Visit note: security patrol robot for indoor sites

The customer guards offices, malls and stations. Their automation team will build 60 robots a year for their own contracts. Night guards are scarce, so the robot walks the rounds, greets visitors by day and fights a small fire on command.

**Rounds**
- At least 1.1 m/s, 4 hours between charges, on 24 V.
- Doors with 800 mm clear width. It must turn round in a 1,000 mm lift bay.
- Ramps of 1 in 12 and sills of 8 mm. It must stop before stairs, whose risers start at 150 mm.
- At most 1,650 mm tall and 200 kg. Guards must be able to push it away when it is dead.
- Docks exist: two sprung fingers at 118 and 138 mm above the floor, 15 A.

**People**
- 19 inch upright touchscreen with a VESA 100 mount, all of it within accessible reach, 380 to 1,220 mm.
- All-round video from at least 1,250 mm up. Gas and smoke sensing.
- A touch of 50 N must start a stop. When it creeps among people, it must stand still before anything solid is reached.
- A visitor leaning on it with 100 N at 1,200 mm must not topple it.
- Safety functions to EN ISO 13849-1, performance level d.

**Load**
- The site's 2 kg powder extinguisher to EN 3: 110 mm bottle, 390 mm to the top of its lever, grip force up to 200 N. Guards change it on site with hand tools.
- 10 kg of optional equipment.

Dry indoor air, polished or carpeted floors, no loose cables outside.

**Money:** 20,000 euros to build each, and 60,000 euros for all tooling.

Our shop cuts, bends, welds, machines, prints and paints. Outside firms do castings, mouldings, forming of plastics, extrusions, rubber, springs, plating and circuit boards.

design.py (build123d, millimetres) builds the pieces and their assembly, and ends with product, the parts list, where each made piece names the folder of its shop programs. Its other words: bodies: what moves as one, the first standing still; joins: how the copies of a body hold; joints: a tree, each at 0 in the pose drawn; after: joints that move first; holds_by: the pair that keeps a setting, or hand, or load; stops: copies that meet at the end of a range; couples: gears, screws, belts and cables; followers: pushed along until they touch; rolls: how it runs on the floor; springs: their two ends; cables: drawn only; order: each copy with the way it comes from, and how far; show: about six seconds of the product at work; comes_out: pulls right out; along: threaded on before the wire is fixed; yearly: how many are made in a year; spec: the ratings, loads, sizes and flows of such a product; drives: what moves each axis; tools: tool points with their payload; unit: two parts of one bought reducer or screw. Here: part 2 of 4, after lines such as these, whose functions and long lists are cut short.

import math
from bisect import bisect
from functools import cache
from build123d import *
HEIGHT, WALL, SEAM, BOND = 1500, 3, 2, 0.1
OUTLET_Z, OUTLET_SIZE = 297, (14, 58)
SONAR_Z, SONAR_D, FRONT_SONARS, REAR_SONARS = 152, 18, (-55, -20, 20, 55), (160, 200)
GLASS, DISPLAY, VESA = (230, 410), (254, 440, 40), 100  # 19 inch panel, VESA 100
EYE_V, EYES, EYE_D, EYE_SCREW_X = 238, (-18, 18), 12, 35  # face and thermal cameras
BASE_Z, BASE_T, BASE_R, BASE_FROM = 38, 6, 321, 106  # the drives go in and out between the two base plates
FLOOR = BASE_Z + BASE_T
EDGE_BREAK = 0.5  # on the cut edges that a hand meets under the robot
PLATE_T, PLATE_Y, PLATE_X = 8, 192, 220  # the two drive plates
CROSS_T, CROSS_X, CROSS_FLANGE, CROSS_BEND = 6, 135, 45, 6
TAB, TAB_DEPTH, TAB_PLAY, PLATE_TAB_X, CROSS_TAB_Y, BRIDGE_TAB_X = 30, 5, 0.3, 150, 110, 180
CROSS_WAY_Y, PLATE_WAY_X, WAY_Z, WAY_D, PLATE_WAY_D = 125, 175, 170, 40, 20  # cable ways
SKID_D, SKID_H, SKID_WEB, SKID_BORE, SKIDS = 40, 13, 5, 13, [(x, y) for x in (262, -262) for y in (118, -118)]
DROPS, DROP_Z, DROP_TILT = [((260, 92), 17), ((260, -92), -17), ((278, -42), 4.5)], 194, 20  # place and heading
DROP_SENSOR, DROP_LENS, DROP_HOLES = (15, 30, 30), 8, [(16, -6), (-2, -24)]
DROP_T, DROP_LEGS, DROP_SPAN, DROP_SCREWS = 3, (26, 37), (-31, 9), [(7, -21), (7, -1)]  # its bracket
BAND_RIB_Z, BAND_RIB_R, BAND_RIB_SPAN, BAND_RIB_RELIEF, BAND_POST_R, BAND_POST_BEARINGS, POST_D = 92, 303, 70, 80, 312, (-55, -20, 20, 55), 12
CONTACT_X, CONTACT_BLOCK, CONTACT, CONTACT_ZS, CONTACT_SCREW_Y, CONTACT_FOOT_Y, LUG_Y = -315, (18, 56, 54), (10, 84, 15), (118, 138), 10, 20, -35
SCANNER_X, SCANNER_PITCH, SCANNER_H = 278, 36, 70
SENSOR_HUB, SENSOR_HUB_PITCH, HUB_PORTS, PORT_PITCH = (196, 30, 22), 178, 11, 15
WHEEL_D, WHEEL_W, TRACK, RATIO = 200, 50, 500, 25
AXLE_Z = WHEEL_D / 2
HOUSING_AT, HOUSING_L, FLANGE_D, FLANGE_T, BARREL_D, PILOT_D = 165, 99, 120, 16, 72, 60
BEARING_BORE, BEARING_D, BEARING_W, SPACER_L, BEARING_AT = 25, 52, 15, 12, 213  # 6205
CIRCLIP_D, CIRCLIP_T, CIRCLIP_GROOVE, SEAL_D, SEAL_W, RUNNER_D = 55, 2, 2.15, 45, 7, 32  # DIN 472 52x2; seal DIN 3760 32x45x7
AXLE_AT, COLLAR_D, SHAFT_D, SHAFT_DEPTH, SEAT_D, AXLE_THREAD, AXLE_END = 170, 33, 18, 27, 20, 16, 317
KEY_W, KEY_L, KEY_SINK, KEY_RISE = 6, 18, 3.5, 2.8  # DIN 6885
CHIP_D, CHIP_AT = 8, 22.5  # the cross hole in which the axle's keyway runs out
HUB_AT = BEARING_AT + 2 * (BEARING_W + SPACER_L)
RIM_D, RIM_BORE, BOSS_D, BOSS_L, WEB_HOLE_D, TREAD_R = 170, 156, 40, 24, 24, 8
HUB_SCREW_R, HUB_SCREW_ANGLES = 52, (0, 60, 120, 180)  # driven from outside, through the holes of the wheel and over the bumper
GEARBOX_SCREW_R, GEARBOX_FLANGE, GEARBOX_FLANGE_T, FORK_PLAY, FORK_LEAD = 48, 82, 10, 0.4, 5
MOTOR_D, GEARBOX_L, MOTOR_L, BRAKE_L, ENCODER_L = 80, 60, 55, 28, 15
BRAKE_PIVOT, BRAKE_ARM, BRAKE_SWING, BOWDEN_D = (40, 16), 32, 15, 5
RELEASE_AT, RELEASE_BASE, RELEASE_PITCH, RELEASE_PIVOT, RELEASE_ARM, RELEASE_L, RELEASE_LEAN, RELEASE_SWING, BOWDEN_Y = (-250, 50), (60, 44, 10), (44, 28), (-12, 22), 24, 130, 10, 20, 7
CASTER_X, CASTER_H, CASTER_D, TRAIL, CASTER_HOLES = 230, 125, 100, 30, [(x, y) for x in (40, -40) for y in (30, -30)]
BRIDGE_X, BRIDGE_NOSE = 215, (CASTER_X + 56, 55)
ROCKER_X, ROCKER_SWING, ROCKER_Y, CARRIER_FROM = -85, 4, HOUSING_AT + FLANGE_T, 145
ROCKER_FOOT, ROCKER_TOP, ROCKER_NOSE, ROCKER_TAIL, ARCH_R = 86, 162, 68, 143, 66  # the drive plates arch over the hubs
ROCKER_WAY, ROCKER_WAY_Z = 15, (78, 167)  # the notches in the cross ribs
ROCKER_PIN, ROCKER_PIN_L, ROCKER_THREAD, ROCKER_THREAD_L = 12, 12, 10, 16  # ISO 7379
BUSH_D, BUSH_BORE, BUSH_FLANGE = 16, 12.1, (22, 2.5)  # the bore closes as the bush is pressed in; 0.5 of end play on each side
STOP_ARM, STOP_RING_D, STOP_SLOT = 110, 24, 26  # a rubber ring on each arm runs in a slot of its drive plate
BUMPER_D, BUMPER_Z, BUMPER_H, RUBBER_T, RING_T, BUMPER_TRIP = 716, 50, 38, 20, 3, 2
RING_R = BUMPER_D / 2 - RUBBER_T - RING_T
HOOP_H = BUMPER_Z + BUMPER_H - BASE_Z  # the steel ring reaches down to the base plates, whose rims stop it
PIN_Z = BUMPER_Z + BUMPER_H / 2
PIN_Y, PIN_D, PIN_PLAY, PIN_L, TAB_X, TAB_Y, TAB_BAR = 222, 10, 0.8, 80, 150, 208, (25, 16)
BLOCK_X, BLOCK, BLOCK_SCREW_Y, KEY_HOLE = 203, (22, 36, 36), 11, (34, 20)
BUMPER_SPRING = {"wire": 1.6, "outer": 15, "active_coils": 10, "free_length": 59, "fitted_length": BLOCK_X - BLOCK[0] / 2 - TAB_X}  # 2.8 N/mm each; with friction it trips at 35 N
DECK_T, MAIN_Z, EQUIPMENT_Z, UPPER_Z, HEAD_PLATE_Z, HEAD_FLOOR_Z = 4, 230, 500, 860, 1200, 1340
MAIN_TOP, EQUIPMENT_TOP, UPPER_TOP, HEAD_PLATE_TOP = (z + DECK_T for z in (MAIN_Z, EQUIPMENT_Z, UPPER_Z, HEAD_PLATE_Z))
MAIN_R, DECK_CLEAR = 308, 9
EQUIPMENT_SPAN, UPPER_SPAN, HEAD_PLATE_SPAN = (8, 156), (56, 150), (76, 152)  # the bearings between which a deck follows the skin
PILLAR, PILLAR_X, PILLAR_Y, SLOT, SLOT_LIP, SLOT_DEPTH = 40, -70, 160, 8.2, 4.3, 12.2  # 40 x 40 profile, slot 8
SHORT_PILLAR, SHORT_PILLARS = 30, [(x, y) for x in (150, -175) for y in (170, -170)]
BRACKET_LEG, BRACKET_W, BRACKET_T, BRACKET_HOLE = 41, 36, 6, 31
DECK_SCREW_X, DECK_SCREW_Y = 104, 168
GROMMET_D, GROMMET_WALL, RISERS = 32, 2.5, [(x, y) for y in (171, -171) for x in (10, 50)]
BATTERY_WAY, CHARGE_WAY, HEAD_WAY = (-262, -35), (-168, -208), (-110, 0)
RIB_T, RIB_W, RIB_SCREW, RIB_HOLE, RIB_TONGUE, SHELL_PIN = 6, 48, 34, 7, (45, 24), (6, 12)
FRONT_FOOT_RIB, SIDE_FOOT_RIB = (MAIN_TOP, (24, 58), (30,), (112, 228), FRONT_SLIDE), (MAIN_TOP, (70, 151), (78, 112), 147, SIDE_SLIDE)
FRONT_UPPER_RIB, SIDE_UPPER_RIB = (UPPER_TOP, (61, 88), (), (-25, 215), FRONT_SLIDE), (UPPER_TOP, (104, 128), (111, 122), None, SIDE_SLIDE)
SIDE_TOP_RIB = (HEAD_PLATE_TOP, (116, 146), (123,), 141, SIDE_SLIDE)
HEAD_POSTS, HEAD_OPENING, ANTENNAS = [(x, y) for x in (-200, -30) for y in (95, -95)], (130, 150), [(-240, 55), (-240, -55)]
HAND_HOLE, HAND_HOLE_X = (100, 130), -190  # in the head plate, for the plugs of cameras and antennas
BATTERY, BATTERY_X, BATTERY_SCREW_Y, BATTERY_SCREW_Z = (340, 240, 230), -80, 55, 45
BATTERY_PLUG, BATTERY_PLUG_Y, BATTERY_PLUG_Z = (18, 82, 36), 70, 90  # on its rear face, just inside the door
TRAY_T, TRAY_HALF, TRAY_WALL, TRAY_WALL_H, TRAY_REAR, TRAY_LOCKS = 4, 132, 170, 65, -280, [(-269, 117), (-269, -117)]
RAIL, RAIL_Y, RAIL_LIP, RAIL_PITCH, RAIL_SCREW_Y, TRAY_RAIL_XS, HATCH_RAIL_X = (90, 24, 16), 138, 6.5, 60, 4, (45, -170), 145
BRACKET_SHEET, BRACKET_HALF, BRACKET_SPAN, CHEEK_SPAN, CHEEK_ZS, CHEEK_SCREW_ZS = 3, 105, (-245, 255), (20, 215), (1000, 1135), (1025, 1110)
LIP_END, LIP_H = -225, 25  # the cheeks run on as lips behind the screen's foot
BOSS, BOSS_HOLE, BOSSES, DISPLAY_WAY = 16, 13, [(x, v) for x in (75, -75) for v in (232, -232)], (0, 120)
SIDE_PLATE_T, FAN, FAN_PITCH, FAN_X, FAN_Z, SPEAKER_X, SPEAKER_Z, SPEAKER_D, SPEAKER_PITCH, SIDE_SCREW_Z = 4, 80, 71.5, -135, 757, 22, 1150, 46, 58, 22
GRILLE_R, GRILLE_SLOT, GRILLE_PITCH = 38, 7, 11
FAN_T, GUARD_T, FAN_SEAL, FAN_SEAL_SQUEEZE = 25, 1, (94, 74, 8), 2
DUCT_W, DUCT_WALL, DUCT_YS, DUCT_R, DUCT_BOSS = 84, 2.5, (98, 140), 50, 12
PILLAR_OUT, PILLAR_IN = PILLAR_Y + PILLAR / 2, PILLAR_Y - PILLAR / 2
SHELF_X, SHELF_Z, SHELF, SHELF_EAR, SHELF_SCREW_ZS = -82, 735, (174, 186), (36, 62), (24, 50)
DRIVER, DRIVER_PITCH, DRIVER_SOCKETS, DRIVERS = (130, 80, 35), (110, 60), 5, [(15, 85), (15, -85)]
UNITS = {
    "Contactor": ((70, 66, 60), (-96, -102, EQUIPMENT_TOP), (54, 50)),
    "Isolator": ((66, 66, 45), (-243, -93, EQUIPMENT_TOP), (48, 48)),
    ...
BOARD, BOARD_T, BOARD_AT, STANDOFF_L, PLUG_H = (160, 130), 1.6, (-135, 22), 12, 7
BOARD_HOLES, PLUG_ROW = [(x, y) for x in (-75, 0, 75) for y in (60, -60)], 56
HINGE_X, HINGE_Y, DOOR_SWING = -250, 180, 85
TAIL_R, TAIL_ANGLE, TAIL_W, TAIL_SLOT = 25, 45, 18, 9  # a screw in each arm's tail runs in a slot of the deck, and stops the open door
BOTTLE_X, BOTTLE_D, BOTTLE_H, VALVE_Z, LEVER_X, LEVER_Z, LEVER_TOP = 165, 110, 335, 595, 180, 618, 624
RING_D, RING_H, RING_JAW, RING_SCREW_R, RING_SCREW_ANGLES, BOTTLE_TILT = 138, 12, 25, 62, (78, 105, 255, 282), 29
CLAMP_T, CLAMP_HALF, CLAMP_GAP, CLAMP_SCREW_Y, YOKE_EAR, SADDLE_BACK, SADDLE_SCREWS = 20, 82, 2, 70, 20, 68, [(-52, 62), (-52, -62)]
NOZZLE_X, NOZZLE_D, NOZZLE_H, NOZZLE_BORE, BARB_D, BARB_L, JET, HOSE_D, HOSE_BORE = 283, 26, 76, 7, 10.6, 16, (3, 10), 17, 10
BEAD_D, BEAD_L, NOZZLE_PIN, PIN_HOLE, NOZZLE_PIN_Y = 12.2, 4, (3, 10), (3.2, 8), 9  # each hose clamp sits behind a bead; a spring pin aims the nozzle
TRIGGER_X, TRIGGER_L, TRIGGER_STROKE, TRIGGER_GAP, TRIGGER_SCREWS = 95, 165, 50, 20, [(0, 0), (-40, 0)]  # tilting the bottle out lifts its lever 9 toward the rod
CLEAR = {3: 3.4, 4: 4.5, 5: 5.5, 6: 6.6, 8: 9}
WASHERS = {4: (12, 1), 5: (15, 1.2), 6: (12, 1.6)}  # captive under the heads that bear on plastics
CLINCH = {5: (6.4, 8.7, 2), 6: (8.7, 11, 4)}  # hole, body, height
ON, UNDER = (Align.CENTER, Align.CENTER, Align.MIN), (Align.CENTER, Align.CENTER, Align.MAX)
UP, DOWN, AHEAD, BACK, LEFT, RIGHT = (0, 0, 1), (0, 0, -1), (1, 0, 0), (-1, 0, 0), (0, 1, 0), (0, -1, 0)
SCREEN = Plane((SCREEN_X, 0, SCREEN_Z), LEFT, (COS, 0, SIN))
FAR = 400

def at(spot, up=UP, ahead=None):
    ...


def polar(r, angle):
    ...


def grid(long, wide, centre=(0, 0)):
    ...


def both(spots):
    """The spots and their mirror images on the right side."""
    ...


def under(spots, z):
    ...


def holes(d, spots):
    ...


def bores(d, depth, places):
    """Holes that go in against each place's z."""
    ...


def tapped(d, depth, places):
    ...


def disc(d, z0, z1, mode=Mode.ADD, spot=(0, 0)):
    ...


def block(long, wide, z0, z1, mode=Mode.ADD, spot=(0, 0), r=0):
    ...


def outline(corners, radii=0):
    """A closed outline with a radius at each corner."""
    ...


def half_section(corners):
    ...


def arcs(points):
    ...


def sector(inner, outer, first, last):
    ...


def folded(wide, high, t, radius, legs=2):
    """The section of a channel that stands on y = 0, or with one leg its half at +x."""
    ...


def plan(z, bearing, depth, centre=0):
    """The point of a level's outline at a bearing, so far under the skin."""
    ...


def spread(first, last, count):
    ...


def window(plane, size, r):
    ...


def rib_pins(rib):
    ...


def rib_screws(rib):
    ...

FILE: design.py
def make_cross_rib():
    """Hangs from its flange, which lies on z = 0; the web's outer face is at x = CROSS_FLANGE."""
    high = MAIN_Z - FLOOR
    with BuildPart() as part:
        extrude(Plane.XZ * folded(2 * CROSS_FLANGE, high, CROSS_T, CROSS_BEND, 1), PLATE_Y, both=True)
        for side in (1, -1):
            block(CROSS_T, TAB, high, high + TAB_DEPTH, spot=(CROSS_FLANGE - CROSS_T / 2, side * CROSS_TAB_Y))
            block(CROSS_T, ROCKER_WAY, *(MAIN_Z - z for z in ROCKER_WAY_Z[::-1]), Mode.SUBTRACT, (CROSS_FLANGE - CROSS_T / 2, side * (PLATE_Y - ROCKER_WAY / 2)))
        bores(6, CROSS_T, [(DECK_SCREW_X - CROSS_X + CROSS_FLANGE, y, CROSS_T) for y in (DECK_SCREW_Y, -DECK_SCREW_Y)])
        for d, y in ((WAY_D, CROSS_WAY_Y), (CLEAR[6], SENSOR_HUB_PITCH / 2)):
            bores(d, CROSS_T, [at((CROSS_FLANGE, side * y, MAIN_Z - WAY_Z), AHEAD) for side in (1, -1)])
    return part.part


def bridge(back, side):
    """Carries a caster between two upright plates, into which its tabs reach."""
    half = [(back, side), (BRIDGE_X, side), BRIDGE_NOSE]
    with BuildPart() as part:
        with BuildSketch():
            add(outline(half + [(x, -y) for x, y in half[::-1]], [0, 0, 15, 15, 0, 0]))
            with Locations(*both([(BRIDGE_TAB_X, side)])):
                Rectangle(TAB, 2 * TAB_DEPTH)
            holes(8, [(CASTER_X + x, y) for x, y in CASTER_HOLES])
        extrude(amount=PLATE_T)
    return part.part


def make_front_bridge():
    return bridge(CROSS_X, PLATE_Y)


SKID = [(CLEAR[6] / 2, 0), (SKID_D / 2, 0, 0.5), (SKID_D / 2, SKID_H, 5), (SKID_BORE / 2, SKID_H), (SKID_BORE / 2, SKID_WEB), (CLEAR[6] / 2, SKID_WEB)]


def make_skid():
    with BuildPart() as part:
        revolve(half_section(SKID), Axis.Z)
    return part.part


def make_contact_block():
    with BuildPart() as part:
        block(*CONTACT_BLOCK[:2], 0, CONTACT_BLOCK[2])
        bores(CLEAR[5], CONTACT_BLOCK[0], [at((CONTACT_BLOCK[0] / 2, y, z - BAND_RIB_Z - RIB_T), AHEAD) for y in (CONTACT_SCREW_Y, -CONTACT_SCREW_Y) for z in CONTACT_ZS])
        tapped(5, 15, [at((0, y, 0), DOWN) for y in (CONTACT_FOOT_Y, -CONTACT_FOOT_Y)])
    return part.part


def make_charging_strip():
    with BuildPart() as part:
        Box(*CONTACT)
        bores(5, CONTACT[0], [at((CONTACT[0] / 2, y, 0), AHEAD) for y in (CONTACT_SCREW_Y, -CONTACT_SCREW_Y, LUG_Y)])
    return part.part


# In its bracket's coordinates; the sensor looks along z
DROP_SEAT = at((DROP_LEGS[0] + DROP_SENSOR[0] / 2, 0, MAIN_Z - DROP_Z), (0, *polar(1, DROP_TILT)), AHEAD)


def drop_screw_places(x):
    return [at((x, y, z), AHEAD) for y, z in DROP_HOLES]


def make_drop_bracket():
    """One leg lies on z = 0 against the deck; the holes of the other tilt the sensor."""
    with BuildPart() as part:
        extrude(Pos(Y=DROP_SPAN[0]) * (Plane.XZ * folded(2 * DROP_LEGS[0], DROP_LEGS[1], DROP_T, DROP_T, 1)), DROP_SPAN[1] - DROP_SPAN[0], LEFT)
        bores(4, DROP_T, [(*spot, DROP_T) for spot in DROP_SCREWS])
        bores(3, DROP_T, [DROP_SEAT * place for place in drop_screw_places(-DROP_SENSOR[0] / 2)])
    return part.part


# ---------------------------------------------------------------- wheel drive

BEARING_END = BEARING_AT + 2 * BEARING_W + SPACER_L - HOUSING_AT
HOUSING_OUTSIDE = [(FLANGE_D / 2, 0, 0.5), (FLANGE_D / 2, FLANGE_T, 0.5), (BARREL_D / 2 - 0.02, FLANGE_T), (BARREL_D / 2 - 0.02, HOUSING_L, 1)]
HOUSING_INSIDE = [(SEAL_D / 2, HOUSING_L, 1), (SEAL_D / 2, HOUSING_L - SEAL_W), (SEAL_D / 2 - 2, HOUSING_L - SEAL_W), (SEAL_D / 2 - 2, BEARING_END),
                  (BEARING_D / 2, BEARING_END), (BEARING_D / 2, 4, 1), (PILOT_D / 2, 4), (PILOT_D / 2, 0, 0.5)]
SEAT_FROM, SEAT_TO = HUB_AT - 1 - AXLE_AT, HUB_AT + BOSS_L - 2 - AXLE_AT
AXLE_OUTSIDE = [(COLLAR_D / 2, 0, 1), (COLLAR_D / 2, BEARING_AT - AXLE_AT, 0.5), (BEARING_BORE / 2, BEARING_AT - AXLE_AT), (BEARING_BORE / 2, SEAT_FROM, 1),
                (SEAT_D / 2 - 0.01, SEAT_FROM), (SEAT_D / 2 - 0.01, SEAT_TO, 0.5), (AXLE_THREAD / 2, SEAT_TO), (AXLE_THREAD / 2, AXLE_END - AXLE_AT, 1.5)]
RELIEF_D, RELIEF_W = 13, 4  # DIN 76
TYRE_BORE = RIM_D + 0.1
WEB_AT = HUB_AT - (TRACK - WHEEL_W) / 2
HUB_OUTSIDE = [(RIM_D / 2, 0, 1), (RIM_D / 2, WHEEL_W, 1), (BOSS_D / 2, WHEEL_W), (BOSS_D / 2, WEB_AT + BOSS_L, 1)]
HUB_INSIDE = [(SEAT_D / 2, WEB_AT + BOSS_L, 0.5), (SEAT_D / 2, WEB_AT, 0.5), (RIM_BORE / 2, WEB_AT, 3), (RIM_BORE / 2, 0, 1)]


def gearbox_screw_spots():
    return [polar(GEARBOX_SCREW_R, 45 + 90 * k) for k in range(4)]


def hub_screw_spots():
    return [polar(HUB_SCREW_R, a) for a in HUB_SCREW_ANGLES]


def make_hub_housing():
    with BuildPart() as part:
        revolve(half_section(HOUSING_OUTSIDE + HOUSING_INSIDE), Axis.Z)
        disc(CIRCLIP_D, BEARING_AT - HOUSING_AT - CIRCLIP_GROOVE, BEARING_AT - HOUSING_AT, Mode.SUBTRACT)
        bores(6, FLANGE_T, [(*spot, FLANGE_T) for spot in gearbox_screw_spots()])
        bores(8, FLANGE_T, [(*spot, FLANGE_T) for spot in hub_screw_spots()])
    return part.part


def key_seat():
    with BuildSketch(Plane((SEAT_D / 2 - KEY_SINK, 0, (SEAT_FROM + SEAT_TO) / 2 + 0.5), UP, AHEAD)) as shape:
        SlotOverall(KEY_L, KEY_W)
    return shape.sketch


def keyway(bore, z0, z1):
    block(bore / 2 + KEY_RISE, KEY_W, z0, z1, Mode.SUBTRACT, ((bore / 2 + KEY_RISE) / 2, 0))


def make_axle():
    with BuildPart() as part:
        revolve(half_section([*AXLE_OUTSIDE, (0, AXLE_END - AXLE_AT), (0, SHAFT_DEPTH), (SHAFT_D / 2, SHAFT_DEPTH), (SHAFT_D / 2, 0, 0.5)]), Axis.Z)
        revolve(half_section([(RELIEF_D / 2, SEAT_TO), (SEAT_D, SEAT_TO), (SEAT_D, SEAT_TO + RELIEF_W), (RELIEF_D / 2, SEAT_TO + RELIEF_W)]), Axis.Z, mode=Mode.SUBTRACT)
        extrude(key_seat(), KEY_W, mode=Mode.SUBTRACT)
        bores(CHIP_D, COLLAR_D / 2, [at((COLLAR_D / 2, 0, CHIP_AT), AHEAD)])
        keyway(SHAFT_D, 0, CHIP_AT)
    return part.part


def ring_section(d, bore, long, edge=0.3):
    return [(d / 2, 0, edge), (d / 2, long, edge), (bore / 2, long, edge), (bore / 2, 0, edge)]


INNER_SPACER = ring_section(RUNNER_D, BEARING_BORE + 0.1, SPACER_L, 0.5)
OUTER_SPACER = ring_section(BEARING_D - 0.1, BEARING_D - 7, SPACER_L, 0.5)


def make_inner_spacer():
    """One lies between the bearings; the seal runs on the other."""
    with BuildPart() as part:
        revolve(half_section(INNER_SPACER), Axis.Z)
    return part.part


def make_outer_spacer():
    with BuildPart() as part:
        revolve(half_section(OUTER_SPACER), Axis.Z)
    return part.part


def web_holes():
    return [polar(HUB_SCREW_R, 60 * k) for k in range(6)]


def make_wheel_hub():
    with BuildPart() as part:
        revolve(half_section(HUB_OUTSIDE + HUB_INSIDE), Axis.Z)
        keyway(SEAT_D, WEB_AT, WEB_AT + BOSS_L)
        bores(WEB_HOLE_D, WHEEL_W - WEB_AT, [(*spot, WHEEL_W) for spot in web_holes()])
    return part.part


def make_tyre():
    with BuildPart() as part:
        revolve(Plane.XZ * outline([(TYRE_BORE / 2, 0), (WHEEL_D / 2, 0), (WHEEL_D / 2, WHEEL_W), (TYRE_BORE / 2, WHEEL_W)], [0, TREAD_R, TREAD_R, 0]), Axis.Z)
    return part.part


# ---------------------------------------------------------------- rocker

ROCKER_PINS = [(ROCKER_X, AXLE_Z), (ROCKER_X - STOP_ARM, AXLE_Z)]  # pivot and stop
BUSH_L = BUSH_FLANGE[1] + PLATE_T
ROCKER_BUSH = [(BUSH_FLANGE[0] / 2, 0, 0.3), (BUSH_FLANGE[0] / 2, BUSH_FLANGE[1], 0.3), (BUSH_D / 2 + 0.025, BUSH_FLANGE[1]), (BUSH_D / 2 + 0.025, BUSH_L, 0.5), (BUSH_BORE / 2, BUSH_L, 0.5), (BUSH_BORE / 2, 0, 0.5)]


def make_rocker_arm():
    """Drawn lying: y is the height above the floor. The crown of its fork rests on the hub's barrel."""
    half, centre = (BARREL_D + FORK_PLAY) / 2, AXLE_Z - FORK_PLAY / 2
    jaw = [(half + FORK_LEAD, ROCKER_FOOT), (half, ROCKER_FOOT + FORK_LEAD), (half, centre)]
    edge = [(-BRIDGE_X, ROCKER_FOOT), (ROCKER_NOSE, ROCKER_FOOT), (ROCKER_NOSE, ROCKER_TOP), (-ROCKER_NOSE, ROCKER_TOP), (-CARRIER_FROM, ROCKER_TAIL), (-BRIDGE_X, ROCKER_TAIL)]
    with BuildPart() as part:
        with BuildSketch():
            add(outline(edge, [8, 8, 50, 50, 50, 8]))
            add(outline(jaw + [(-x, z) for x, z in jaw[::-1]]), mode=Mode.SUBTRACT)
            holes(2 * half, [(0, centre)])
            holes(CLEAR[8], [(x, AXLE_Z + z) for x, z in hub_screw_spots()])
            holes(ROCKER_THREAD, ROCKER_PINS)
            with Locations((-BRIDGE_TAB_X, CASTER_H + PLATE_T / 2)):
                Rectangle(TAB + TAB_PLAY, PLATE_T + TAB_PLAY, mode=Mode.SUBTRACT)
        extrude(amount=PLATE_T)
    return part.part


def make_caster_carrier():
    return bridge(CARRIER_FROM, ROCKER_Y)


def make_rocker_bush():
    with BuildPart() as part:
        revolve(half_section(ROCKER_BUSH), Axis.Z)
    return part.part


def tube(d, bore, long):
    with BuildPart() as part:
        disc(d, 0, long)
        disc(bore, 0, long, Mode.SUBTRACT)
    return part.part


def make_stop_ring():
    return tube(STOP_RING_D, ROCKER_PIN - 0.5, PLATE_T)


def coil(spring):
    return tube(spring["outer"], spring["outer"] - 2 * spring["wire"], spring["fitted_length"])


# ---------------------------------------------------------------- bumper

KEY_HOLE_BEARING = math.degrees(math.asin(PIN_Y / (RING_R + RING_T / 2)))
TAB_MITRE = round(math.degrees(math.asin((TAB_X - TAB_BAR[0] / 2) / RING_R)), 1)
TAB_L = round(math.sqrt(RING_R ** 2 - (TAB_X - TAB_BAR[0] / 2) ** 2) - TAB_Y - 0.4, 1)


def key_hole_bearings():
    return [KEY_HOLE_BEARING, 180 - KEY_HOLE_BEARING, 180 + KEY_HOLE_BEARING, 360 - KEY_HOLE_BEARING]


def make_bumper_ring():
    with BuildPart() as part:
        add(tube(2 * (RING_R + RING_T), 2 * RING_R, HOOP_H))
        chamfer(part.edges().filter_by(GeomType.CIRCLE), EDGE_BREAK)
        for a in key_hole_bearings():  # the guide pins go in through these
            extrude(window(Plane((*polar(RING_R, a), PIN_Z - BASE_Z), (*polar(1, a + 90), 0), (*polar(1, a), 0)), KEY_HOLE, 4), 2 * RING_T, both=True, mode=Mode.SUBTRACT)
    return part.part


RUBBER_R, RUBBER_SPAN = RING_R + RING_T + 0.05, 89.9


def make_bumper_rubber():
    with BuildPart() as part:
        extrude(sector(RUBBER_R, RUBBER_R + RUBBER_T, -RUBBER_SPAN, RUBBER_SPAN), BUMPER_H)
    return part.part


def make_bumper_tab():
    half, lean = TAB_BAR[0] / 2, TAB_BAR[0] / 2 * math.tan(math.radians(TAB_MITRE))
    with BuildPart() as part:
        extrude(outline([(-half, 0), (half, 0), (half, TAB_L - lean), (-half, TAB_L + lean)]), TAB_BAR[1] / 2, both=True)
        bores(8, TAB_BAR[0], [at((half, PIN_Y - TAB_Y, 0), AHEAD)])
    return part.part


def make_guide_block():
    with BuildPart() as part:
        block(*BLOCK[:2], 0, BLOCK[2])
        bores(PIN_D + PIN_PLAY, BLOCK[0], [at((BLOCK[0] / 2, 0, PIN_Z - FLOOR), AHEAD)])
        tapped(5, 12, [at((0, y, 0), DOWN) for y in (BLOCK_SCREW_Y, -BLOCK_SCREW_Y)])
    return part.part


def make_bumper_spring():
    return coil(BUMPER_SPRING)


# ---------------------------------------------------------------- decks and tower frame

PILLARS = both([(PILLAR_X, PILLAR_Y)])
BRACKET_SPOTS = both([(PILLAR_X + end * (PILLAR / 2 + BRACKET_HOLE), PILLAR_Y) for end in (1, -1)])
SCANNER_SPOTS = [spot for end in (1, -1) for spot in grid(SCANNER_PITCH, SCANNER_PITCH, (end * SCANNER_X, 0))]
RING_SPOTS = [polar(RING_SCREW_R, a) for a in RING_SCREW_ANGLES]
STANDOFFS = [(BOARD_AT[0] + x, BOARD_AT[1] + y) for x, y in BOARD_HOLES]
COUNTERSINK = {4: 9, 5: 11.2}  # ISO 10642


def rail_screws(x):
    return both([(x + u, RAIL_Y + RAIL_SCREW_Y) for u in (RAIL_PITCH / 2, -RAIL_PITCH / 2)])


def unit_screws(deck_top):
    return [spot for _, place, pitch in UNITS.values() if place[2] == deck_top for spot in grid(*pitch, place[:2])]


def driver_screws():
    return [spot for place in DRIVERS for spot in grid(*DRIVER_PITCH, place)]


def shell_screws(*ribs):
    return both([spot for rib in ribs for spot in rib_screws(rib)])


def shell_pins(*ribs):
    return both([spot for rib in ribs for spot in rib_pins(rib)])


def drop_brackets(ends=(1, -1)):
    """Under the main deck; each one's y points where its sensor looks."""
    return [Rot(Z=90 - 90 * end) * at((*spot, MAIN_Z), DOWN, (*polar(1, heading + 90), 0)) * Pos(X=-DROP_SEAT.position.X) for end in ends for spot, heading in DROPS]


def drop_bracket_screws():
    return [tuple((place * Pos(spot)).position)[:2] for place in drop_brackets() for spot in DROP_SCREWS]


def deck_sinks():
    return (4, [at((*spot, DECK_T)) for spot in SCANNER_SPOTS + drop_bracket_screws()]), (5, [at((NOZZLE_X, 0, 0), DOWN)])


def make_main_deck():
    with BuildPart() as part:
        with BuildSketch():
            Circle(MAIN_R)
            holes(CLEAR[6], grid(2 * DECK_SCREW_X, 2 * DECK_SCREW_Y))
            holes(CLEAR[8], PILLARS + SHORT_PILLARS)
            holes(NOZZLE_PIN[0], [(NOZZLE_X, NOZZLE_PIN_Y)])
            holes(SHELL_PIN[0], shell_pins(FRONT_FOOT_RIB, SIDE_FOOT_RIB))
            holes(GROMMET_D, RISERS)
            holes(CLEAR[5], [spot for x in TRAY_RAIL_XS for spot in rail_screws(x)] + [(BOTTLE_X + x, y) for x, y in RING_SPOTS])
            holes(CLINCH[5][0], shell_screws(FRONT_FOOT_RIB, SIDE_FOOT_RIB))
            holes(CLINCH[6][0], TRAY_LOCKS)
        extrude(amount=DECK_T)
        for d, places in deck_sinks():
            with Locations(*places):
                CounterSinkHole(CLEAR[d] / 2, COUNTERSINK[d] / 2, DECK_T, 90)
    return part.part


def deck_plan(z, span, clear=DECK_CLEAR):
    """A deck's outline: it follows the skin on each side, and is cut straight in front and behind."""
    left = [plan(z, a, clear) for a in spread(*span, 9)]
    right = [(x, -y) for x, y in left]
    with BuildSketch() as shape:
        with BuildLine():
            arcs(left)
            arcs(right)
            Line(left[0], right[0])
            Line(left[-1], right[-1])
        make_face()
    return shape.sketch


def pillar_ways():
    with Locations(*PILLARS):
        Rectangle(PILLAR + 1, PILLAR + 1, mode=Mode.SUBTRACT)
    holes(CLEAR[6], BRACKET_SPOTS)
    holes(GROMMET_D, RISERS)
    holes(CLEAR[6], [(HINGE_X, HINGE_Y)])
    play = math.degrees((TAIL_SLOT - 8) / 2 / TAIL_R)
    first, last = TAIL_ANGLE - DOOR_SWING + play, TAIL_ANGLE + 2 * play
    with Locations((HINGE_X, HINGE_Y)):
        add(sector(TAIL_R - TAIL_SLOT / 2, TAIL_R + TAIL_SLOT / 2, first, last), mode=Mode.SUBTRACT)
        holes(TAIL_SLOT, [polar(TAIL_R, first), polar(TAIL_R, last)])


def make_equipment_deck():
    with BuildPart() as part:
        with BuildSketch():
            add(deck_plan(EQUIPMENT_TOP, EQUIPMENT_SPAN))
            with Locations((BOTTLE_X + 100, 0)):
                SlotCenterToCenter(200, BOTTLE_D + 6, mode=Mode.SUBTRACT)
            pillar_ways()
            holes(GROMMET_D, [BATTERY_WAY, CHARGE_WAY])
            holes(CLEAR[8], SHORT_PILLARS)
            holes(CLEAR[5], rail_screws(HATCH_RAIL_X) + [(BOTTLE_X + x, y) for x, y in SADDLE_SCREWS])
            holes(CLEAR[4], unit_screws(EQUIPMENT_TOP) + driver_screws() + grid(*RELEASE_PITCH, RELEASE_AT))
            holes(4.2, STANDOFFS)  # M3 clinch standoffs
        extrude(amount=DECK_T, dir=UP)
    return part.part


def make_upper_deck():
    with BuildPart() as part:
        with BuildSketch():
            add(deck_plan(UPPER_TOP, UPPER_SPAN))
            pillar_ways()
            holes(CLEAR[4], unit_screws(UPPER_TOP))
            holes(CLEAR[5], [(TRIGGER_X + x, y) for x, y in TRIGGER_SCREWS])
            holes(CLINCH[5][0], shell_screws(FRONT_UPPER_RIB))
            holes(SHELL_PIN[0], shell_pins(SIDE_UPPER_RIB))
            with Locations(*both([(FAN_X, sum(DUCT_YS) / 2)])):
                RectangleRounded(DUCT_W - 2 * DUCT_WALL, DUCT_YS[1] - DUCT_YS[0] - 2 * DUCT_WALL, 3, mode=Mode.SUBTRACT)
        extrude(amount=DECK_T, dir=UP)
    return part.part


def make_head_plate():
    with BuildPart() as part:
        with BuildSketch():
            add(deck_plan(HEAD_PLATE_TOP, HEAD_PLATE_SPAN, 2 * DECK_CLEAR))
            holes(CLEAR[8], PILLARS)
            holes(CLEAR[5], HEAD_POSTS)
            holes(RIB_HOLE, shell_screws(SIDE_TOP_RIB))
            holes(SHELL_PIN[0], shell_pins(SIDE_TOP_RIB))
            holes(GROMMET_D, [HEAD_WAY])
            with Locations((HAND_HOLE_X, 0)):
                RectangleRounded(*HAND_HOLE, 25, mode=Mode.SUBTRACT)
        extrude(amount=DECK_T, dir=UP)
    return part.part


def pillar_section():
    """The corners of the profile, round its four T-slots."""
    face = PILLAR / 2
    slot = [(face, SLOT / 2), (face - SLOT_LIP, SLOT / 2), (face - SLOT_LIP, 9), (face - 7.5, 9), (face - SLOT_DEPTH, 4.5)]
    side = [(face, 1 - face), *[(x, -y) for x, y in slot], *slot[::-1], (face, face - 1)]
    return [tuple(round(v, 2) for v in Vector(spot).rotate(Axis.Z, 90 * k))[:2] for k in range(4) for spot in side]


def make_main_pillar():
    long = HEAD_PLATE_Z - MAIN_TOP
    with BuildPart() as part:
        extrude(outline(pillar_section()), long)
        bores(6.8, long, [(0, 0, long)])
        bores(8, 22, [at((0, 0, long)), at((0, 0, 0), DOWN)])
    return part.part


def make_short_pillar():
    long = EQUIPMENT_Z - MAIN_TOP
    with BuildPart() as part:
        block(SHORT_PILLAR, SHORT_PILLAR, 0, long)
        tapped(8, 20, [at((0, 0, long)), at((0, 0, 0), DOWN)])
    return part.part


def make_deck_bracket():
    """The tapped leg lies on z = 0, the other stands against the pillar at x = BRACKET_LEG."""
    with BuildPart() as part:
        extrude(Plane.XZ * folded(2 * BRACKET_LEG, BRACKET_LEG, BRACKET_T, BRACKET_T, 1), BRACKET_W / 2, both=True)
        bores(6, BRACKET_T, [(BRACKET_LEG - BRACKET_HOLE, 0, BRACKET_T)])
        bores(CLEAR[6], BRACKET_T, [at((BRACKET_LEG, 0, BRACKET_HOLE), AHEAD)])
    return part.part


def battery_screw_places(out):
    return [at((end * (BATTERY[0] / 2 + out), y, BATTERY_SCREW_Z), (end, 0, 0)) for end in (1, -1) for y in (BATTERY_SCREW_Y, -BATTERY_SCREW_Y)]


def make_battery_tray():
    flat, ear = BATTERY[0] / 2 - 2 * TRAY_T, TRAY_REAR - BATTERY_X
    edge = [(flat, TRAY_WALL / 2), (flat, TRAY_HALF), (ear, TRAY_HALF), (ear, TRAY_WALL / 2 + 8), (-flat, TRAY_WALL / 2 + 8), (-flat, TRAY_WALL / 2)]
    with BuildPart() as part:
        extrude(Plane.XZ * folded(BATTERY[0] + 2 * TRAY_T, TRAY_WALL_H, TRAY_T, TRAY_T), TRAY_WALL / 2, both=True)
        for side in (1, -1):
            extrude(outline([(x, side * y) for x, y in edge], [0, 8, 8, 8, 3, 0]), TRAY_T)
        bores(CLEAR[6], TRAY_T, [(x - BATTERY_X, y, TRAY_T) for x, y in TRAY_LOCKS])
        bores(CLEAR[8], TRAY_T, [Pos(Z=TRAY_T) * place for place in battery_screw_places(TRAY_T)])
    return part.part


RAIL_GAP = TRAY_T + 0.8


def make_rail_block():
    with BuildPart() as part:
        block(*RAIL[:2], 0, RAIL[2])
        block(RAIL[0], RAIL_LIP, 0, RAIL_GAP, Mode.SUBTRACT, (0, (RAIL_LIP - RAIL[1]) / 2))
        bores(5, RAIL[2], [(x, RAIL_SCREW_Y, RAIL[2]) for x in (RAIL_PITCH / 2, -RAIL_PITCH / 2)])
    return part.part


BRACKET_OUT = -WALL - BOND - DISPLAY[2]
BRACKET_PLANE = Plane(SCREEN.from_local_coords((0, 0, BRACKET_OUT)), RIGHT, -SCREEN.z_dir)

def make_screen_bracket():
    """The display lies against z = 0, and the cheeks reach back to the pillars."""
    half = PILLAR_Y - PILLAR / 2
    side = lambda x, z: tuple(BRACKET_PLANE.to_local_coords(Vector(x, 0, z)))[1:]
    cheek = [(LIP_END, 0), (CHEEK_SPAN[1], 0), (CHEEK_SPAN[1], 5 * BRACKET_SHEET), *(side(PILLAR_X - PILLAR / 2, z) for z in CHEEK_ZS[::-1]), (CHEEK_SPAN[0], LIP_H), (LIP_END, LIP_H)]
    with BuildPart() as part:
        extrude(Plane.XZ * folded(2 * half, FAR, BRACKET_SHEET, BRACKET_SHEET), FAR, both=True)
        extrude(Plane.YZ * outline(cheek, [0, 0, 0, 10, 10, 20, 5]), FAR, both=True, mode=Mode.INTERSECT)
        block(2 * BRACKET_HALF, BRACKET_SPAN[1] - BRACKET_SPAN[0], 0, BRACKET_SHEET, spot=(0, sum(BRACKET_SPAN) / 2), r=12)
        block(120, 110, 0, BRACKET_SHEET, Mode.SUBTRACT, (0, -140), 15)
        bores(CLEAR[4], BRACKET_SHEET, [(*spot, BRACKET_SHEET) for spot in grid(VESA, VESA) + BOSSES + [(EYE_SCREW_X, EYE_V), (-EYE_SCREW_X, EYE_V)]])
        bores(WAY_D, BRACKET_SHEET, [(*DISPLAY_WAY, BRACKET_SHEET)])
        bores(WAY_D / 3, BRACKET_SHEET, [(0, EYE_V, BRACKET_SHEET)])
        bores(CLEAR[6], 2 * half, [at((half, *side(PILLAR_X, z)), AHEAD) for z in CHEEK_SCREW_ZS])
    return part.part


def side_plate(x, high, opening, screws):
    """Bolts to the outer slot of a pillar and carries a unit at x."""
    first, last = sorted((x + math.copysign(high / 2, x), -math.copysign(PILLAR / 2, x)))
    with BuildPart() as part:
        with BuildSketch():
            add(outline([(first, -high / 2), (last, -high / 2), (last, high / 2), (first, high / 2)], [6, 6, 6, 6] if x < 0 else [6, high / 2 - 1, high / 2 - 1, 6]))
            holes(CLEAR[6], both([(0, SIDE_SCREW_Z)]))
            add(Pos(X=x) * opening, mode=Mode.SUBTRACT)
            holes(screws[0], [(x + u, v) for u, v in screws[1]])
        extrude(amount=SIDE_PLATE_T)
    return part.part


FAN_HOLES, SPEAKER_HOLES = grid(FAN_PITCH, FAN_PITCH), [polar(SPEAKER_PITCH / 2, 45 + 90 * k) for k in range(4)]


def grille():
    with BuildSketch() as shape:
        for y in spread(-3 * GRILLE_PITCH, 3 * GRILLE_PITCH, 7):
            with Locations((0, y)):
                SlotOverall(round(2 * math.sqrt(GRILLE_R ** 2 - y ** 2)), GRILLE_SLOT)
    return shape.sketch


def make_fan_plate():
    return side_plate(FAN_X - PILLAR_X, FAN + 8, grille(), (CLEAR[4], FAN_HOLES))


def make_air_duct():
    """Its mouth lies on y = 0 against the fan plate, round the fan's axis; it turns up to the opening in the upper deck."""
    (far, near), top = (y - PILLAR_OUT for y in DUCT_YS), UPPER_Z - FAN_Z - 0.3

    def elbow(wall):
        half = DUCT_W / 2 - wall
        return Plane.YZ * outline([(0, -half), (far + wall, -half), (far + wall, top), (near - wall, top), (near - wall, half), (0, half)], [0, DUCT_R - wall, 0, 0, 8 + wall, 0])

    corners = [at((x, 0, z), LEFT) for x, z in FAN_HOLES]
    with BuildPart() as part:
        extrude(elbow(0), DUCT_W / 2, both=True)
        extrude(elbow(DUCT_WALL), DUCT_W / 2 - DUCT_WALL, both=True, mode=Mode.SUBTRACT)
        with Locations(*corners):
            Box(DUCT_BOSS, DUCT_BOSS, DUCT_BOSS + 2, align=UNDER)
        bores(5, DUCT_BOSS, corners)  # take M4 inserts
    return part.part


def make_fan_seal():
    return tube(*FAN_SEAL)


def make_speaker_plate():
    return side_plate(SPEAKER_X - PILLAR_X, SPEAKER_PITCH + 12, Circle((SPEAKER_D + 1) / 2), (3, SPEAKER_HOLES))


def make_option_shelf():
    """Hangs between the pillars by its two ears; the holes in its floor take M6."""
    ear = PILLAR_X - SHELF_X
    with BuildPart() as part:
        extrude(Pos(X=ear) * (Plane.YZ * folded(2 * PILLAR_IN, SHELF_EAR[1], DECK_T, 1.5 * DECK_T)), SHELF_EAR[0] / 2, both=True)
        block(*SHELF, 0, DECK_T, r=10)
        bores(CLEAR[6], DECK_T, [(x, y, DECK_T) for x in spread(-60, 60, 4) for y in spread(-80, 80, 5)])
        bores(CLEAR[6], 2 * PILLAR_IN, [at((ear, PILLAR_IN, z), LEFT) for z in SHELF_SCREW_ZS])
    return part.part


def make_power_board():
    with BuildPart() as part:
        with BuildSketch():
            Rectangle(*BOARD)
            holes(3.2, BOARD_HOLES)
        extrude(amount=BOARD_T)
    return part.part


# ---------------------------------------------------------------- extinguisher cradle and nozzle


def make_bottle_ring():
    with BuildPart() as part:
        with BuildSketch():
            with Locations((RING_D / 2, 0)):
                SlotCenterToCenter(RING_D, RING_D)
                SlotCenterToCenter(RING_D, BOTTLE_D + 1, mode=Mode.SUBTRACT)
            with Locations((RING_JAW, 0)):
                Rectangle(FAR, FAR, align=(Align.MAX, Align.CENTER), mode=Mode.INTERSECT)
            holes(5, RING_SPOTS)
        extrude(amount=RING_H)
    return part.part


def make_bottle_saddle():
    with BuildPart() as part:
        with BuildSketch():
            add(outline([(-SADDLE_BACK, -CLAMP_HALF), (-CLAMP_GAP, -CLAMP_HALF), (-CLAMP_GAP, CLAMP_HALF), (-SADDLE_BACK, CLAMP_HALF)], [8, 0, 0, 8]))
            holes(BOTTLE_D, [(0, 0)])
            holes(5, SADDLE_SCREWS)
        extrude(amount=CLAMP_T)
        tapped(6, 20, [at((-CLAMP_GAP, y, CLAMP_T / 2), AHEAD) for y in (CLAMP_SCREW_Y, -CLAMP_SCREW_Y)])
    return part.part


def make_bottle_yoke():
    with BuildPart() as part:
        with BuildSketch():
            Circle(BOTTLE_D / 2 + 10)
            Rectangle(2 * (CLAMP_GAP + YOKE_EAR), 2 * CLAMP_HALF)
            with Locations((CLAMP_GAP, 0)):
                Rectangle(FAR, FAR, align=(Align.MIN, Align.CENTER), mode=Mode.INTERSECT)
            holes(BOTTLE_D, [(0, 0)])
        extrude(amount=CLAMP_T)
        bores(CLEAR[6], YOKE_EAR, [at((CLAMP_GAP + YOKE_EAR, y, CLAMP_T / 2), AHEAD) for y in (CLAMP_SCREW_Y, -CLAMP_SCREW_Y)])
    return part.part


def hose_tail(z):
    """From its shoulder at z to the tip of its bead."""
    bead = z + BARB_L - BEAD_L
    return [(BARB_D / 2, z), (BARB_D / 2, bead), (BEAD_D / 2, bead), (BEAD_D / 2, z + BARB_L, 1.5)]


NOZZLE = [(NOZZLE_D / 2, 0, 0.5), (NOZZLE_D / 2, NOZZLE_H, 3), *hose_tail(NOZZLE_H)]
NOZZLE_DEPTH = NOZZLE_H + BARB_L - (OUTLET_Z - MAIN_TOP - JET[1] / 2 - 3)


def jet_slot():
    with BuildSketch(Plane((0, 0, OUTLET_Z - MAIN_TOP), UP, AHEAD)) as shape:
        SlotOverall(JET[1], JET[0])
    return shape.sketch


def make_nozzle():
    """Throws an upright fan; the slot is the narrowest place of the powder's way."""
    with BuildPart() as part:
        revolve(half_section([(0, 0), *NOZZLE, (0, NOZZLE_H + BARB_L)]), Axis.Z)
        bores(NOZZLE_BORE, NOZZLE_DEPTH, [(0, 0, NOZZLE_H + BARB_L)])
        tapped(5, 14, [at((0, 0, 0), DOWN)])
        revolve(Pos(Y=NOZZLE_PIN_Y) * half_section([(0, 0), (PIN_HOLE[0] / 2, 0), (PIN_HOLE[0] / 2, PIN_HOLE[1] - 0.3 * PIN_HOLE[0]), (0, PIN_HOLE[1])]), Axis((0, NOZZLE_PIN_Y, 0), UP), mode=Mode.SUBTRACT)
        extrude(jet_slot(), NOZZLE_D, mode=Mode.SUBTRACT)
    return part.part


# ---------------------------------------------------------------- standard parts

HEADS = {3: (5.5, 2.5), 4: (7, 3), 5: (8.5, 4), 6: (10, 5), 8: (13, 6)}  # ISO 4762: head, key


def hexagon(flats, z0, z1, mode=Mode.ADD):
    with BuildSketch(Plane.XY.offset(z0)) as shape:
        RegularPolygon(flats / 2, 6, major_radius=False)
    extrude(shape.sketch, z1 - z0, mode=mode)


@cache
def make_screw(d, long):
    with BuildPart() as part:
        revolve(half_section([(0, -long), (d / 2, -long, d / 10), (d / 2, 0), (HEADS[d][0] / 2, 0), (HEADS[d][0] / 2, d, d / 10), (0, d)]), Axis.Z)
        hexagon(HEADS[d][1], 0.45 * d, d, Mode.SUBTRACT)
    return part.part


@cache
def make_washer_screw(d, long):
    """The washer's underside is at z = 0."""
    with BuildPart() as part:
        add(Pos(Z=WASHERS[d][1]) * make_screw(d, long))
        disc(WASHERS[d][0], 0, WASHERS[d][1])
    return part.part


@cache
def make_countersunk_screw(d, long):
    with BuildPart() as part:
        revolve(half_section([(0, -long), (d / 2, -long, d / 10), (d / 2, -0.62 * d), (1.12 * d, 0), (0, 0)]), Axis.Z)
        hexagon(HEADS[d][1] - 1, -0.44 * d, 0, Mode.SUBTRACT)
    return part.part


@cache
def make_button_screw(d, long):
    head, key = {4: (7.6, 2.5), 6: (10.5, 4)}[d]  # ISO 7380
    with BuildPart() as part:
        revolve(half_section([(0, -long), (d / 2, -long, d / 10), (d / 2, 0), (head / 2, 0), (head / 2, 0.1 * d), (0.4 * d, 0.55 * d), (0, 0.55 * d)]), Axis.Z)
        hexagon(key, 0.2 * d, d, Mode.SUBTRACT)
    return part.part


@cache
def make_tapping_screw(long):
    with BuildPart() as part:
        revolve(half_section([(0, -long), (0.3, -long), (1.45, 2.3 - long), (1.45, 0), (2.75, 0), (2.75, 2.4, 1), (0, 2.4)]), Axis.Z)
    return part.part


def make_shoulder_screw(d, long, thread, thread_long):
    """ISO 7379; the shoulder stands on z = 0."""
    head, high = {8: (13, 5.5), 10: (16, 7), 12: (18, 9)}[d]
    with BuildPart() as part:
        revolve(half_section([(0, -thread_long), (thread / 2, -thread_long, 0.6), (thread / 2, 0), (d / 2 - 0.02, 0), (d / 2 - 0.02, long), (head / 2, long), (head / 2, long + high, 0.6), (0, long + high)]), Axis.Z)
        hexagon(d / 2, long + 0.3 * d, long + d, Mode.SUBTRACT)
    return part.part


def make_nut(d, flats, high):
    with BuildPart() as part:
        hexagon(flats, 0, high)
        disc(d, 0, high, Mode.SUBTRACT)
    return part.part


def make_clinch_nut(d):
    hole, body, high = CLINCH[d]
    with BuildPart() as part:
        disc(hole, -0.9, 0)
        disc(body, 0, high)
        disc(d, -0.9, high, Mode.SUBTRACT)
    return part.part


def make_insert(d, long):
    with BuildPart() as part:
        disc(d + 1, -long, 0)
        disc(d, -long, 0, Mode.SUBTRACT)
    return part.part


def make_pin(d, long):
    with BuildPart() as part:
        revolve(half_section([(0, 0), (d / 2, 0), (d / 2, long, d / 6), (0, long)]), Axis.Z)
    return part.part


LUG_T, LUG_REACH, LUG_H = 0.8, 9, 12


def make_cable_lug():
    """Its eye lies on z = 0, and its barrel stands up from the tongue."""
    with BuildPart() as part:
        with BuildSketch():
            with Locations((LUG_REACH / 2, 0)):
                SlotCenterToCenter(LUG_REACH, 10)
            holes(5.3, [(0, 0)])
        extrude(amount=LUG_T)
        disc(5, 0, LUG_H, spot=(LUG_REACH, 0))
    return part.part


def make_slot_nut():
    """M6 nut for slot 8; z = 0 is the pillar's face, and x runs along the slot."""
    half = [(3.9, -1), (3.9, -SLOT_LIP), (7.5, -SLOT_LIP), (7.5, -7), (4.5, -10)]
    with BuildPart() as part:
        extrude(Plane.YZ * outline(half + [(-y, z) for y, z in half[::-1]]), 10, both=True)
        bores(6, 12, [(0, 0, 0)])
    return part.part


def make_grommet(d, t):
    lip, bore = d / 2 + d / 16, d / 2 - GROMMET_WALL
    with BuildPart() as part:
        revolve(half_section([(bore, -2, 0.8), (lip, -2, 0.8), (lip, 0), (d / 2, 0), (d / 2, t), (lip, t), (lip, t + 2, 0.8), (bore, t + 2, 0.8)]), Axis.Z)
    return part.part


def make_key():
    with BuildPart() as part:
        extrude(key_seat(), KEY_W)
    return part.part


def make_circlip():
    with BuildPart() as part:
        extrude(sector(BEARING_D / 2 - 3, CIRCLIP_D / 2, 25, 335), CIRCLIP_T)
    return part.part


def make_shaft_seal():
    with BuildPart() as part:
        revolve(half_section([(SEAL_D / 2, 0, 0.5), (SEAL_D / 2, SEAL_W), (RUNNER_D / 2 + 1, SEAL_W), (RUNNER_D / 2 + 1, 4), (RUNNER_D / 2, 3), (RUNNER_D / 2, 2.5), (RUNNER_D / 2 + 2, 1.5),
                              (RUNNER_D / 2 + 2.5, SEAL_W - 1.5), (SEAL_D / 2 - 2, SEAL_W - 1.5), (SEAL_D / 2 - 2, 0)]), Axis.Z)
    return part.part


# ---------------------------------------------------------------- bought units

MOTOR_AT = -GEARBOX_L - MOTOR_L  # from the gearbox's flange
BRAKE_AT = MOTOR_AT - BRAKE_L
ENCODER_AT = BRAKE_AT - ENCODER_L


def make_gearbox():
    with BuildPart() as part:
        block(GEARBOX_FLANGE, GEARBOX_FLANGE, -GEARBOX_FLANGE_T, 0, r=6)
        disc(PILOT_D, -GEARBOX_FLANGE_T, 0, Mode.SUBTRACT)
        revolve(half_section([(6, -GEARBOX_L), (MOTOR_D / 2, -GEARBOX_L, 1), (MOTOR_D / 2, 0), (PILOT_D / 2 - 0.02, 0), (PILOT_D / 2 - 0.02, 3, 0.5),
                              (10.03, 3), (10.03, -14), (32, -14), (32, 6 - GEARBOX_L), (6, 6 - GEARBOX_L)]), Axis.Z)
        bores(CLEAR[6], GEARBOX_FLANGE_T, [(*spot, 0) for spot in gearbox_screw_spots()])
    return part.part


def make_gearbox_output():
    """The planet carriers with the keyed output shaft."""
    tip = AXLE_AT - HOUSING_AT + SHAFT_DEPTH - 3
    with BuildPart() as part:
        revolve(half_section([(6.5, 6.1 - GEARBOX_L), (31, 6.1 - GEARBOX_L), (31, -14.1), (10, -14.1), (10, 4), (SHAFT_D / 2 - 0.01, 4), (SHAFT_D / 2 - 0.01, tip, 1), (0, tip), (0, -36), (6.5, -36)]), Axis.Z)
        block(KEY_W, KEY_W, tip - KEY_L - 3, tip - 3, spot=(SHAFT_D / 2 - KEY_SINK + KEY_W / 2, 0))
    return part.part


def make_motor_stator():
    with BuildPart() as part:
        revolve(half_section([(5.03, MOTOR_AT), (MOTOR_D / 2, MOTOR_AT, 2), (MOTOR_D / 2, -GEARBOX_L, 1), (5.03, -GEARBOX_L), (5.03, -GEARBOX_L - 8), (23, -GEARBOX_L - 8), (23, MOTOR_AT + 8), (5.03, MOTOR_AT + 8)]), Axis.Z)
        with Locations((0, MOTOR_D / 2, MOTOR_AT + MOTOR_L / 2)):
            Box(26, 20, 24)  # plug
    return part.part


def make_motor_rotor():
    """With the sun pinion on one end of its shaft, and the brake's disc near the other."""
    with BuildPart() as part:
        disc(10, ENCODER_AT + 4, -37)
        disc(45, MOTOR_AT + 8.1, -GEARBOX_L - 8.1)
        disc(56, MOTOR_AT - 8, MOTOR_AT - 4)
    return part.part


def make_brake():
    with BuildPart() as part:
        disc(70, BRAKE_AT, MOTOR_AT)
        disc(11, BRAKE_AT, MOTOR_AT, Mode.SUBTRACT)
        disc(58, MOTOR_AT - 8.2, MOTOR_AT, Mode.SUBTRACT)
        with Locations((0, 35, BRAKE_AT + 10)):
            Box(14, 12, 12)  # plug
        pivot, reach = BRAKE_PIVOT[0], BRAKE_PIVOT[0] + BRAKE_ARM
        block(reach - 20, 12, BRAKE_AT, BRAKE_AT + 3, spot=(reach / 2 + 16, 0))  # the Bowden cable's stop
        bores(BOWDEN_D + 0.4, 3, [(reach, 0, BRAKE_AT + 3)])
        for y in (5.6, -5.6):
            block(14, 3, BRAKE_AT, BRAKE_AT + BRAKE_PIVOT[1] + 4, spot=(pivot - 3, y))
        with Locations(at((pivot, 0, BRAKE_AT + BRAKE_PIVOT[1]), LEFT)):
            Cylinder(2, 12)
    return part.part


def make_brake_lever():
    """Lifts the brake's armature; turns about y through its origin."""
    with BuildPart() as part:
        block(BRAKE_ARM + 4, 8, -1.5, 1.5, spot=(BRAKE_ARM / 2 + 2, 0))
        with Locations(at((0, 0, 0), LEFT)):
            Cylinder(4, 8)
            Cylinder(2.03, 8, mode=Mode.SUBTRACT)
    return part.part


RELEASE_W, RELEASE_CABLE_Z = 26, RELEASE_PIVOT[1] + RELEASE_ARM


def make_release_base():
    """With the pivot that holds the lever, and a switch that opens the stop chain while it is pulled."""
    long, wide, high = RELEASE_BASE
    with BuildPart() as part:
        block(long, wide, 0, high, r=3)
        for side in (1, -1):
            block(24, 4, high, RELEASE_PIVOT[1] + 10, spot=(RELEASE_PIVOT[0], side * (RELEASE_W / 2 + 2.1)))
        with Locations(at((RELEASE_PIVOT[0], 0, RELEASE_PIVOT[1]), LEFT)):
            Cylinder(3, RELEASE_W + 8)
        block(8, RELEASE_W, high, RELEASE_CABLE_Z + 8, spot=(long / 2 - 4, 0))
        bores(BOWDEN_D + 0.4, 8, [at((long / 2, y, RELEASE_CABLE_Z), AHEAD) for y in (BOWDEN_Y, -BOWDEN_Y)])
        block(12, 6, high, high + 12, spot=(12, wide / 2 - 3))  # switch
        bores(4, 8, under(grid(*RELEASE_PITCH), 0))
    return part.part


def make_release_lever():
    """Turns about y through its origin."""
    with BuildPart() as part:
        block(8, RELEASE_W, 0, RELEASE_ARM + 8)
        disc(8, RELEASE_ARM, RELEASE_L)
        disc(20, RELEASE_L - 70, RELEASE_L)
        with Locations(at((0, 0, 0), LEFT)):
            Cylinder(10, RELEASE_W)
            Cylinder(3.03, RELEASE_W, mode=Mode.SUBTRACT)
    return part.part


def make_encoder():
    with BuildPart() as part:
        disc(48, ENCODER_AT, BRAKE_AT)
        disc(10.4, ENCODER_AT + 3, BRAKE_AT, Mode.SUBTRACT)
        with Locations((0, 26, ENCODER_AT + 7)):
            Box(16, 12, 10)  # plug
    return part.part


def make_caster_plate():
    with BuildPart() as part:
        block(100, 80, -4, 0, r=8)
        disc(70, -12, -4)
        bores(CLEAR[8], 4, [(*spot, 0) for spot in CASTER_HOLES])
        disc(16.1, -12, -6, Mode.SUBTRACT)
        disc(30.1, -6, -2, Mode.SUBTRACT)
    return part.part


def make_caster_fork():
    axle = CASTER_D / 2 - CASTER_H
    with BuildPart() as part:
        disc(66, -18, -12.05)
        disc(16, -13, -5.95)
        disc(30, -5.95, -2.05)
        for side in (1, -1):
            extrude(Pos(Y=side * 17.5) * (Plane.XZ * outline([(24, -17), (-24, -17), (-TRAIL - 16, axle - 12), (-TRAIL + 10, axle - 12)], [0, 0, 8, 8])), 4, (0, side, 0))
        with Locations(at((-TRAIL, 0, axle), LEFT)):
            Cylinder(6, 46)
    return part.part


def make_caster_wheel():
    with BuildPart() as part:
        revolve(Plane.XZ * outline([(6.03, -17.4), (16, -17.4), (16, -6), (38, -6), (38, -15), (CASTER_D / 2, -15), (CASTER_D / 2, 15), (38, 15), (38, 6), (16, 6), (16, 17.4), (6.03, 17.4)], [0, 0, 2, 2, 0, 7, 7, 0, 2, 2, 0, 0]), Axis.Z)
    return part.part


def case(size, pitch, fins=0):
    """A box with four M4 in its floor, cooling fins, and a strip left free for sockets across its top at +x."""
    with BuildPart() as part:
        block(*size[:2], 0, size[2], r=3)
        if fins:
            with Locations(*[(-12, y, size[2]) for y in spread(10 - size[1] / 2, size[1] / 2 - 10, fins)]):
                Box(size[0] - 36, 5, 2 * size[2] / 3, mode=Mode.SUBTRACT)
        bores(4, 8, [at((*spot, 0), DOWN) for spot in grid(*pitch)])
    return part.part


def socket_spots(size, count):
    return [(size[0] / 2 - 13, y, size[2] + 6) for y in (spread(8 - size[1] / 2, size[1] / 2 - 8, count) if count > 1 else [0])]


def with_sockets(size, pitch, count, fins=0):
    with BuildPart() as part:
        add(case(size, pitch, fins))
        with Locations(*socket_spots(size, count)):
            Box(14, min(size[1] / count - 4, 14), 7, align=UNDER)
    return part.part


SOCKETS = {"Contactor": 4, "Isolator": 4, "Main fuse": 3, "Charge guard": 5, "Inertial sensor": 1, "Gas sensor": 1, "Navigation computer": 8, "Image computer": 10, "Converter": 6, "Router": 5, "Amplifier": 4}
FINS = {"Navigation computer": 18, "Image computer": 11, "Converter": 7, "Amplifier": 6}


def make_unit(name):
    size, _, pitch = UNITS[name]
    with BuildPart() as part:
        add(with_sockets(size, pitch, SOCKETS[name], FINS.get(name, 0)))
        if name == "Isolator":
            disc(36, size[2], size[2] + 8, spot=(-10, 0))
            block(10, 40, size[2] + 8, size[2] + 24, spot=(-10, 0), r=4)
    return part.part


def make_motor_driver():
    return with_sockets(DRIVER, DRIVER_PITCH, DRIVER_SOCKETS, 7)


def make_battery():
    long, wide, high = BATTERY
    with BuildPart() as part:
        block(long, wide, 0, high)
        fillet(part.edges().filter_by(Axis.Y), 6)
        block(*BATTERY_PLUG[:2], BATTERY_PLUG_Z - BATTERY_PLUG[2] / 2, BATTERY_PLUG_Z + BATTERY_PLUG[2] / 2, spot=(-(long + BATTERY_PLUG[0]) / 2, BATTERY_PLUG_Y))  # socket and keyed plug, which parts sideways
        with Locations((-long / 2, 0, high - 50)):
            Box(30, 110, 28, mode=Mode.SUBTRACT)  # grip
        bores(8, 16, battery_screw_places(0))
    return part.part


def make_scanner():
    with BuildPart() as part:
        block(50, 50, 0, 35, r=4)
        with Locations((0, 0, 35)):
            Cone(24, 20, SCANNER_H - 35, align=ON)
        bores(4, 9, [at((*spot, 0), DOWN) for spot in grid(SCANNER_PITCH, SCANNER_PITCH)])
    return part.part


def make_sonar():
    with BuildPart() as part:
        revolve(half_section([(0, -18), (SONAR_D / 2 - 0.05, -18, 1), (SONAR_D / 2 - 0.05, BOND), (SONAR_D / 2 + 2, BOND), (SONAR_D / 2 + 2, 1.6, 1), (0, 1.6)]), Axis.Z)
    return part.part


BARREL_L = 50


def make_barrel_sensor():
    """M12 x 1 barrel; it senses at z = 0."""
    with BuildPart() as part:
        revolve(half_section([(0, 0), (6, 0, 0.5), (6, BARREL_L - 4), (4, BARREL_L - 4), (4, BARREL_L), (0, BARREL_L)]), Axis.Z)
    return part.part


def make_drop_sensor():
    """Its lens lies at the origin and looks along z."""
    wide, high, deep = DROP_SENSOR
    with BuildPart() as part:
        block(wide, high, -deep, 0, spot=(0, high / 2 - DROP_LENS), r=1)
        bores(10, 0.5, [(0, 0, 0)])
        bores(3.2, wide, drop_screw_places(wide / 2))
    return part.part


def hub_ports():
    return [PORT_PITCH * (k - HUB_PORTS // 2) for k in range(HUB_PORTS)]


def make_sensor_hub():
    with BuildPart() as part:
        block(*SENSOR_HUB[:2], 0, SENSOR_HUB[2] - 4, r=5)
        for x in hub_ports():
            disc(10, 0, SENSOR_HUB[2], spot=(x, 0))
        bores(5, 10, [at((x, 0, 0), DOWN) for x in (SENSOR_HUB_PITCH / 2, -SENSOR_HUB_PITCH / 2)])
    return part.part


def make_display():
    """Built in the screen's plane."""
    with BuildPart() as part:
        block(*DISPLAY[:2], BRACKET_OUT, -WALL - BOND, r=4)
        block(GLASS[0] - 1, GLASS[1] - 1, -WALL - BOND, 0, r=3.5)
        block(30, 14, BRACKET_OUT - 8, BRACKET_OUT, spot=DISPLAY_WAY)  # sockets
        bores(4, 9, [at((*spot, BRACKET_OUT), DOWN) for spot in grid(VESA, VESA)])
    return part.part


def make_face_camera():
    with BuildPart() as part:
        block(2 * EYE_SCREW_X + 16, 24, 0, DISPLAY[2] - 8, r=4)
        for x in EYES:
            disc(EYE_D + 4, 0, DISPLAY[2] - 1, spot=(x, 0))
        bores(4, 9, [at((x, 0, 0), DOWN) for x in (EYE_SCREW_X, -EYE_SCREW_X)])
    return part.part


CAMERA_L = 18
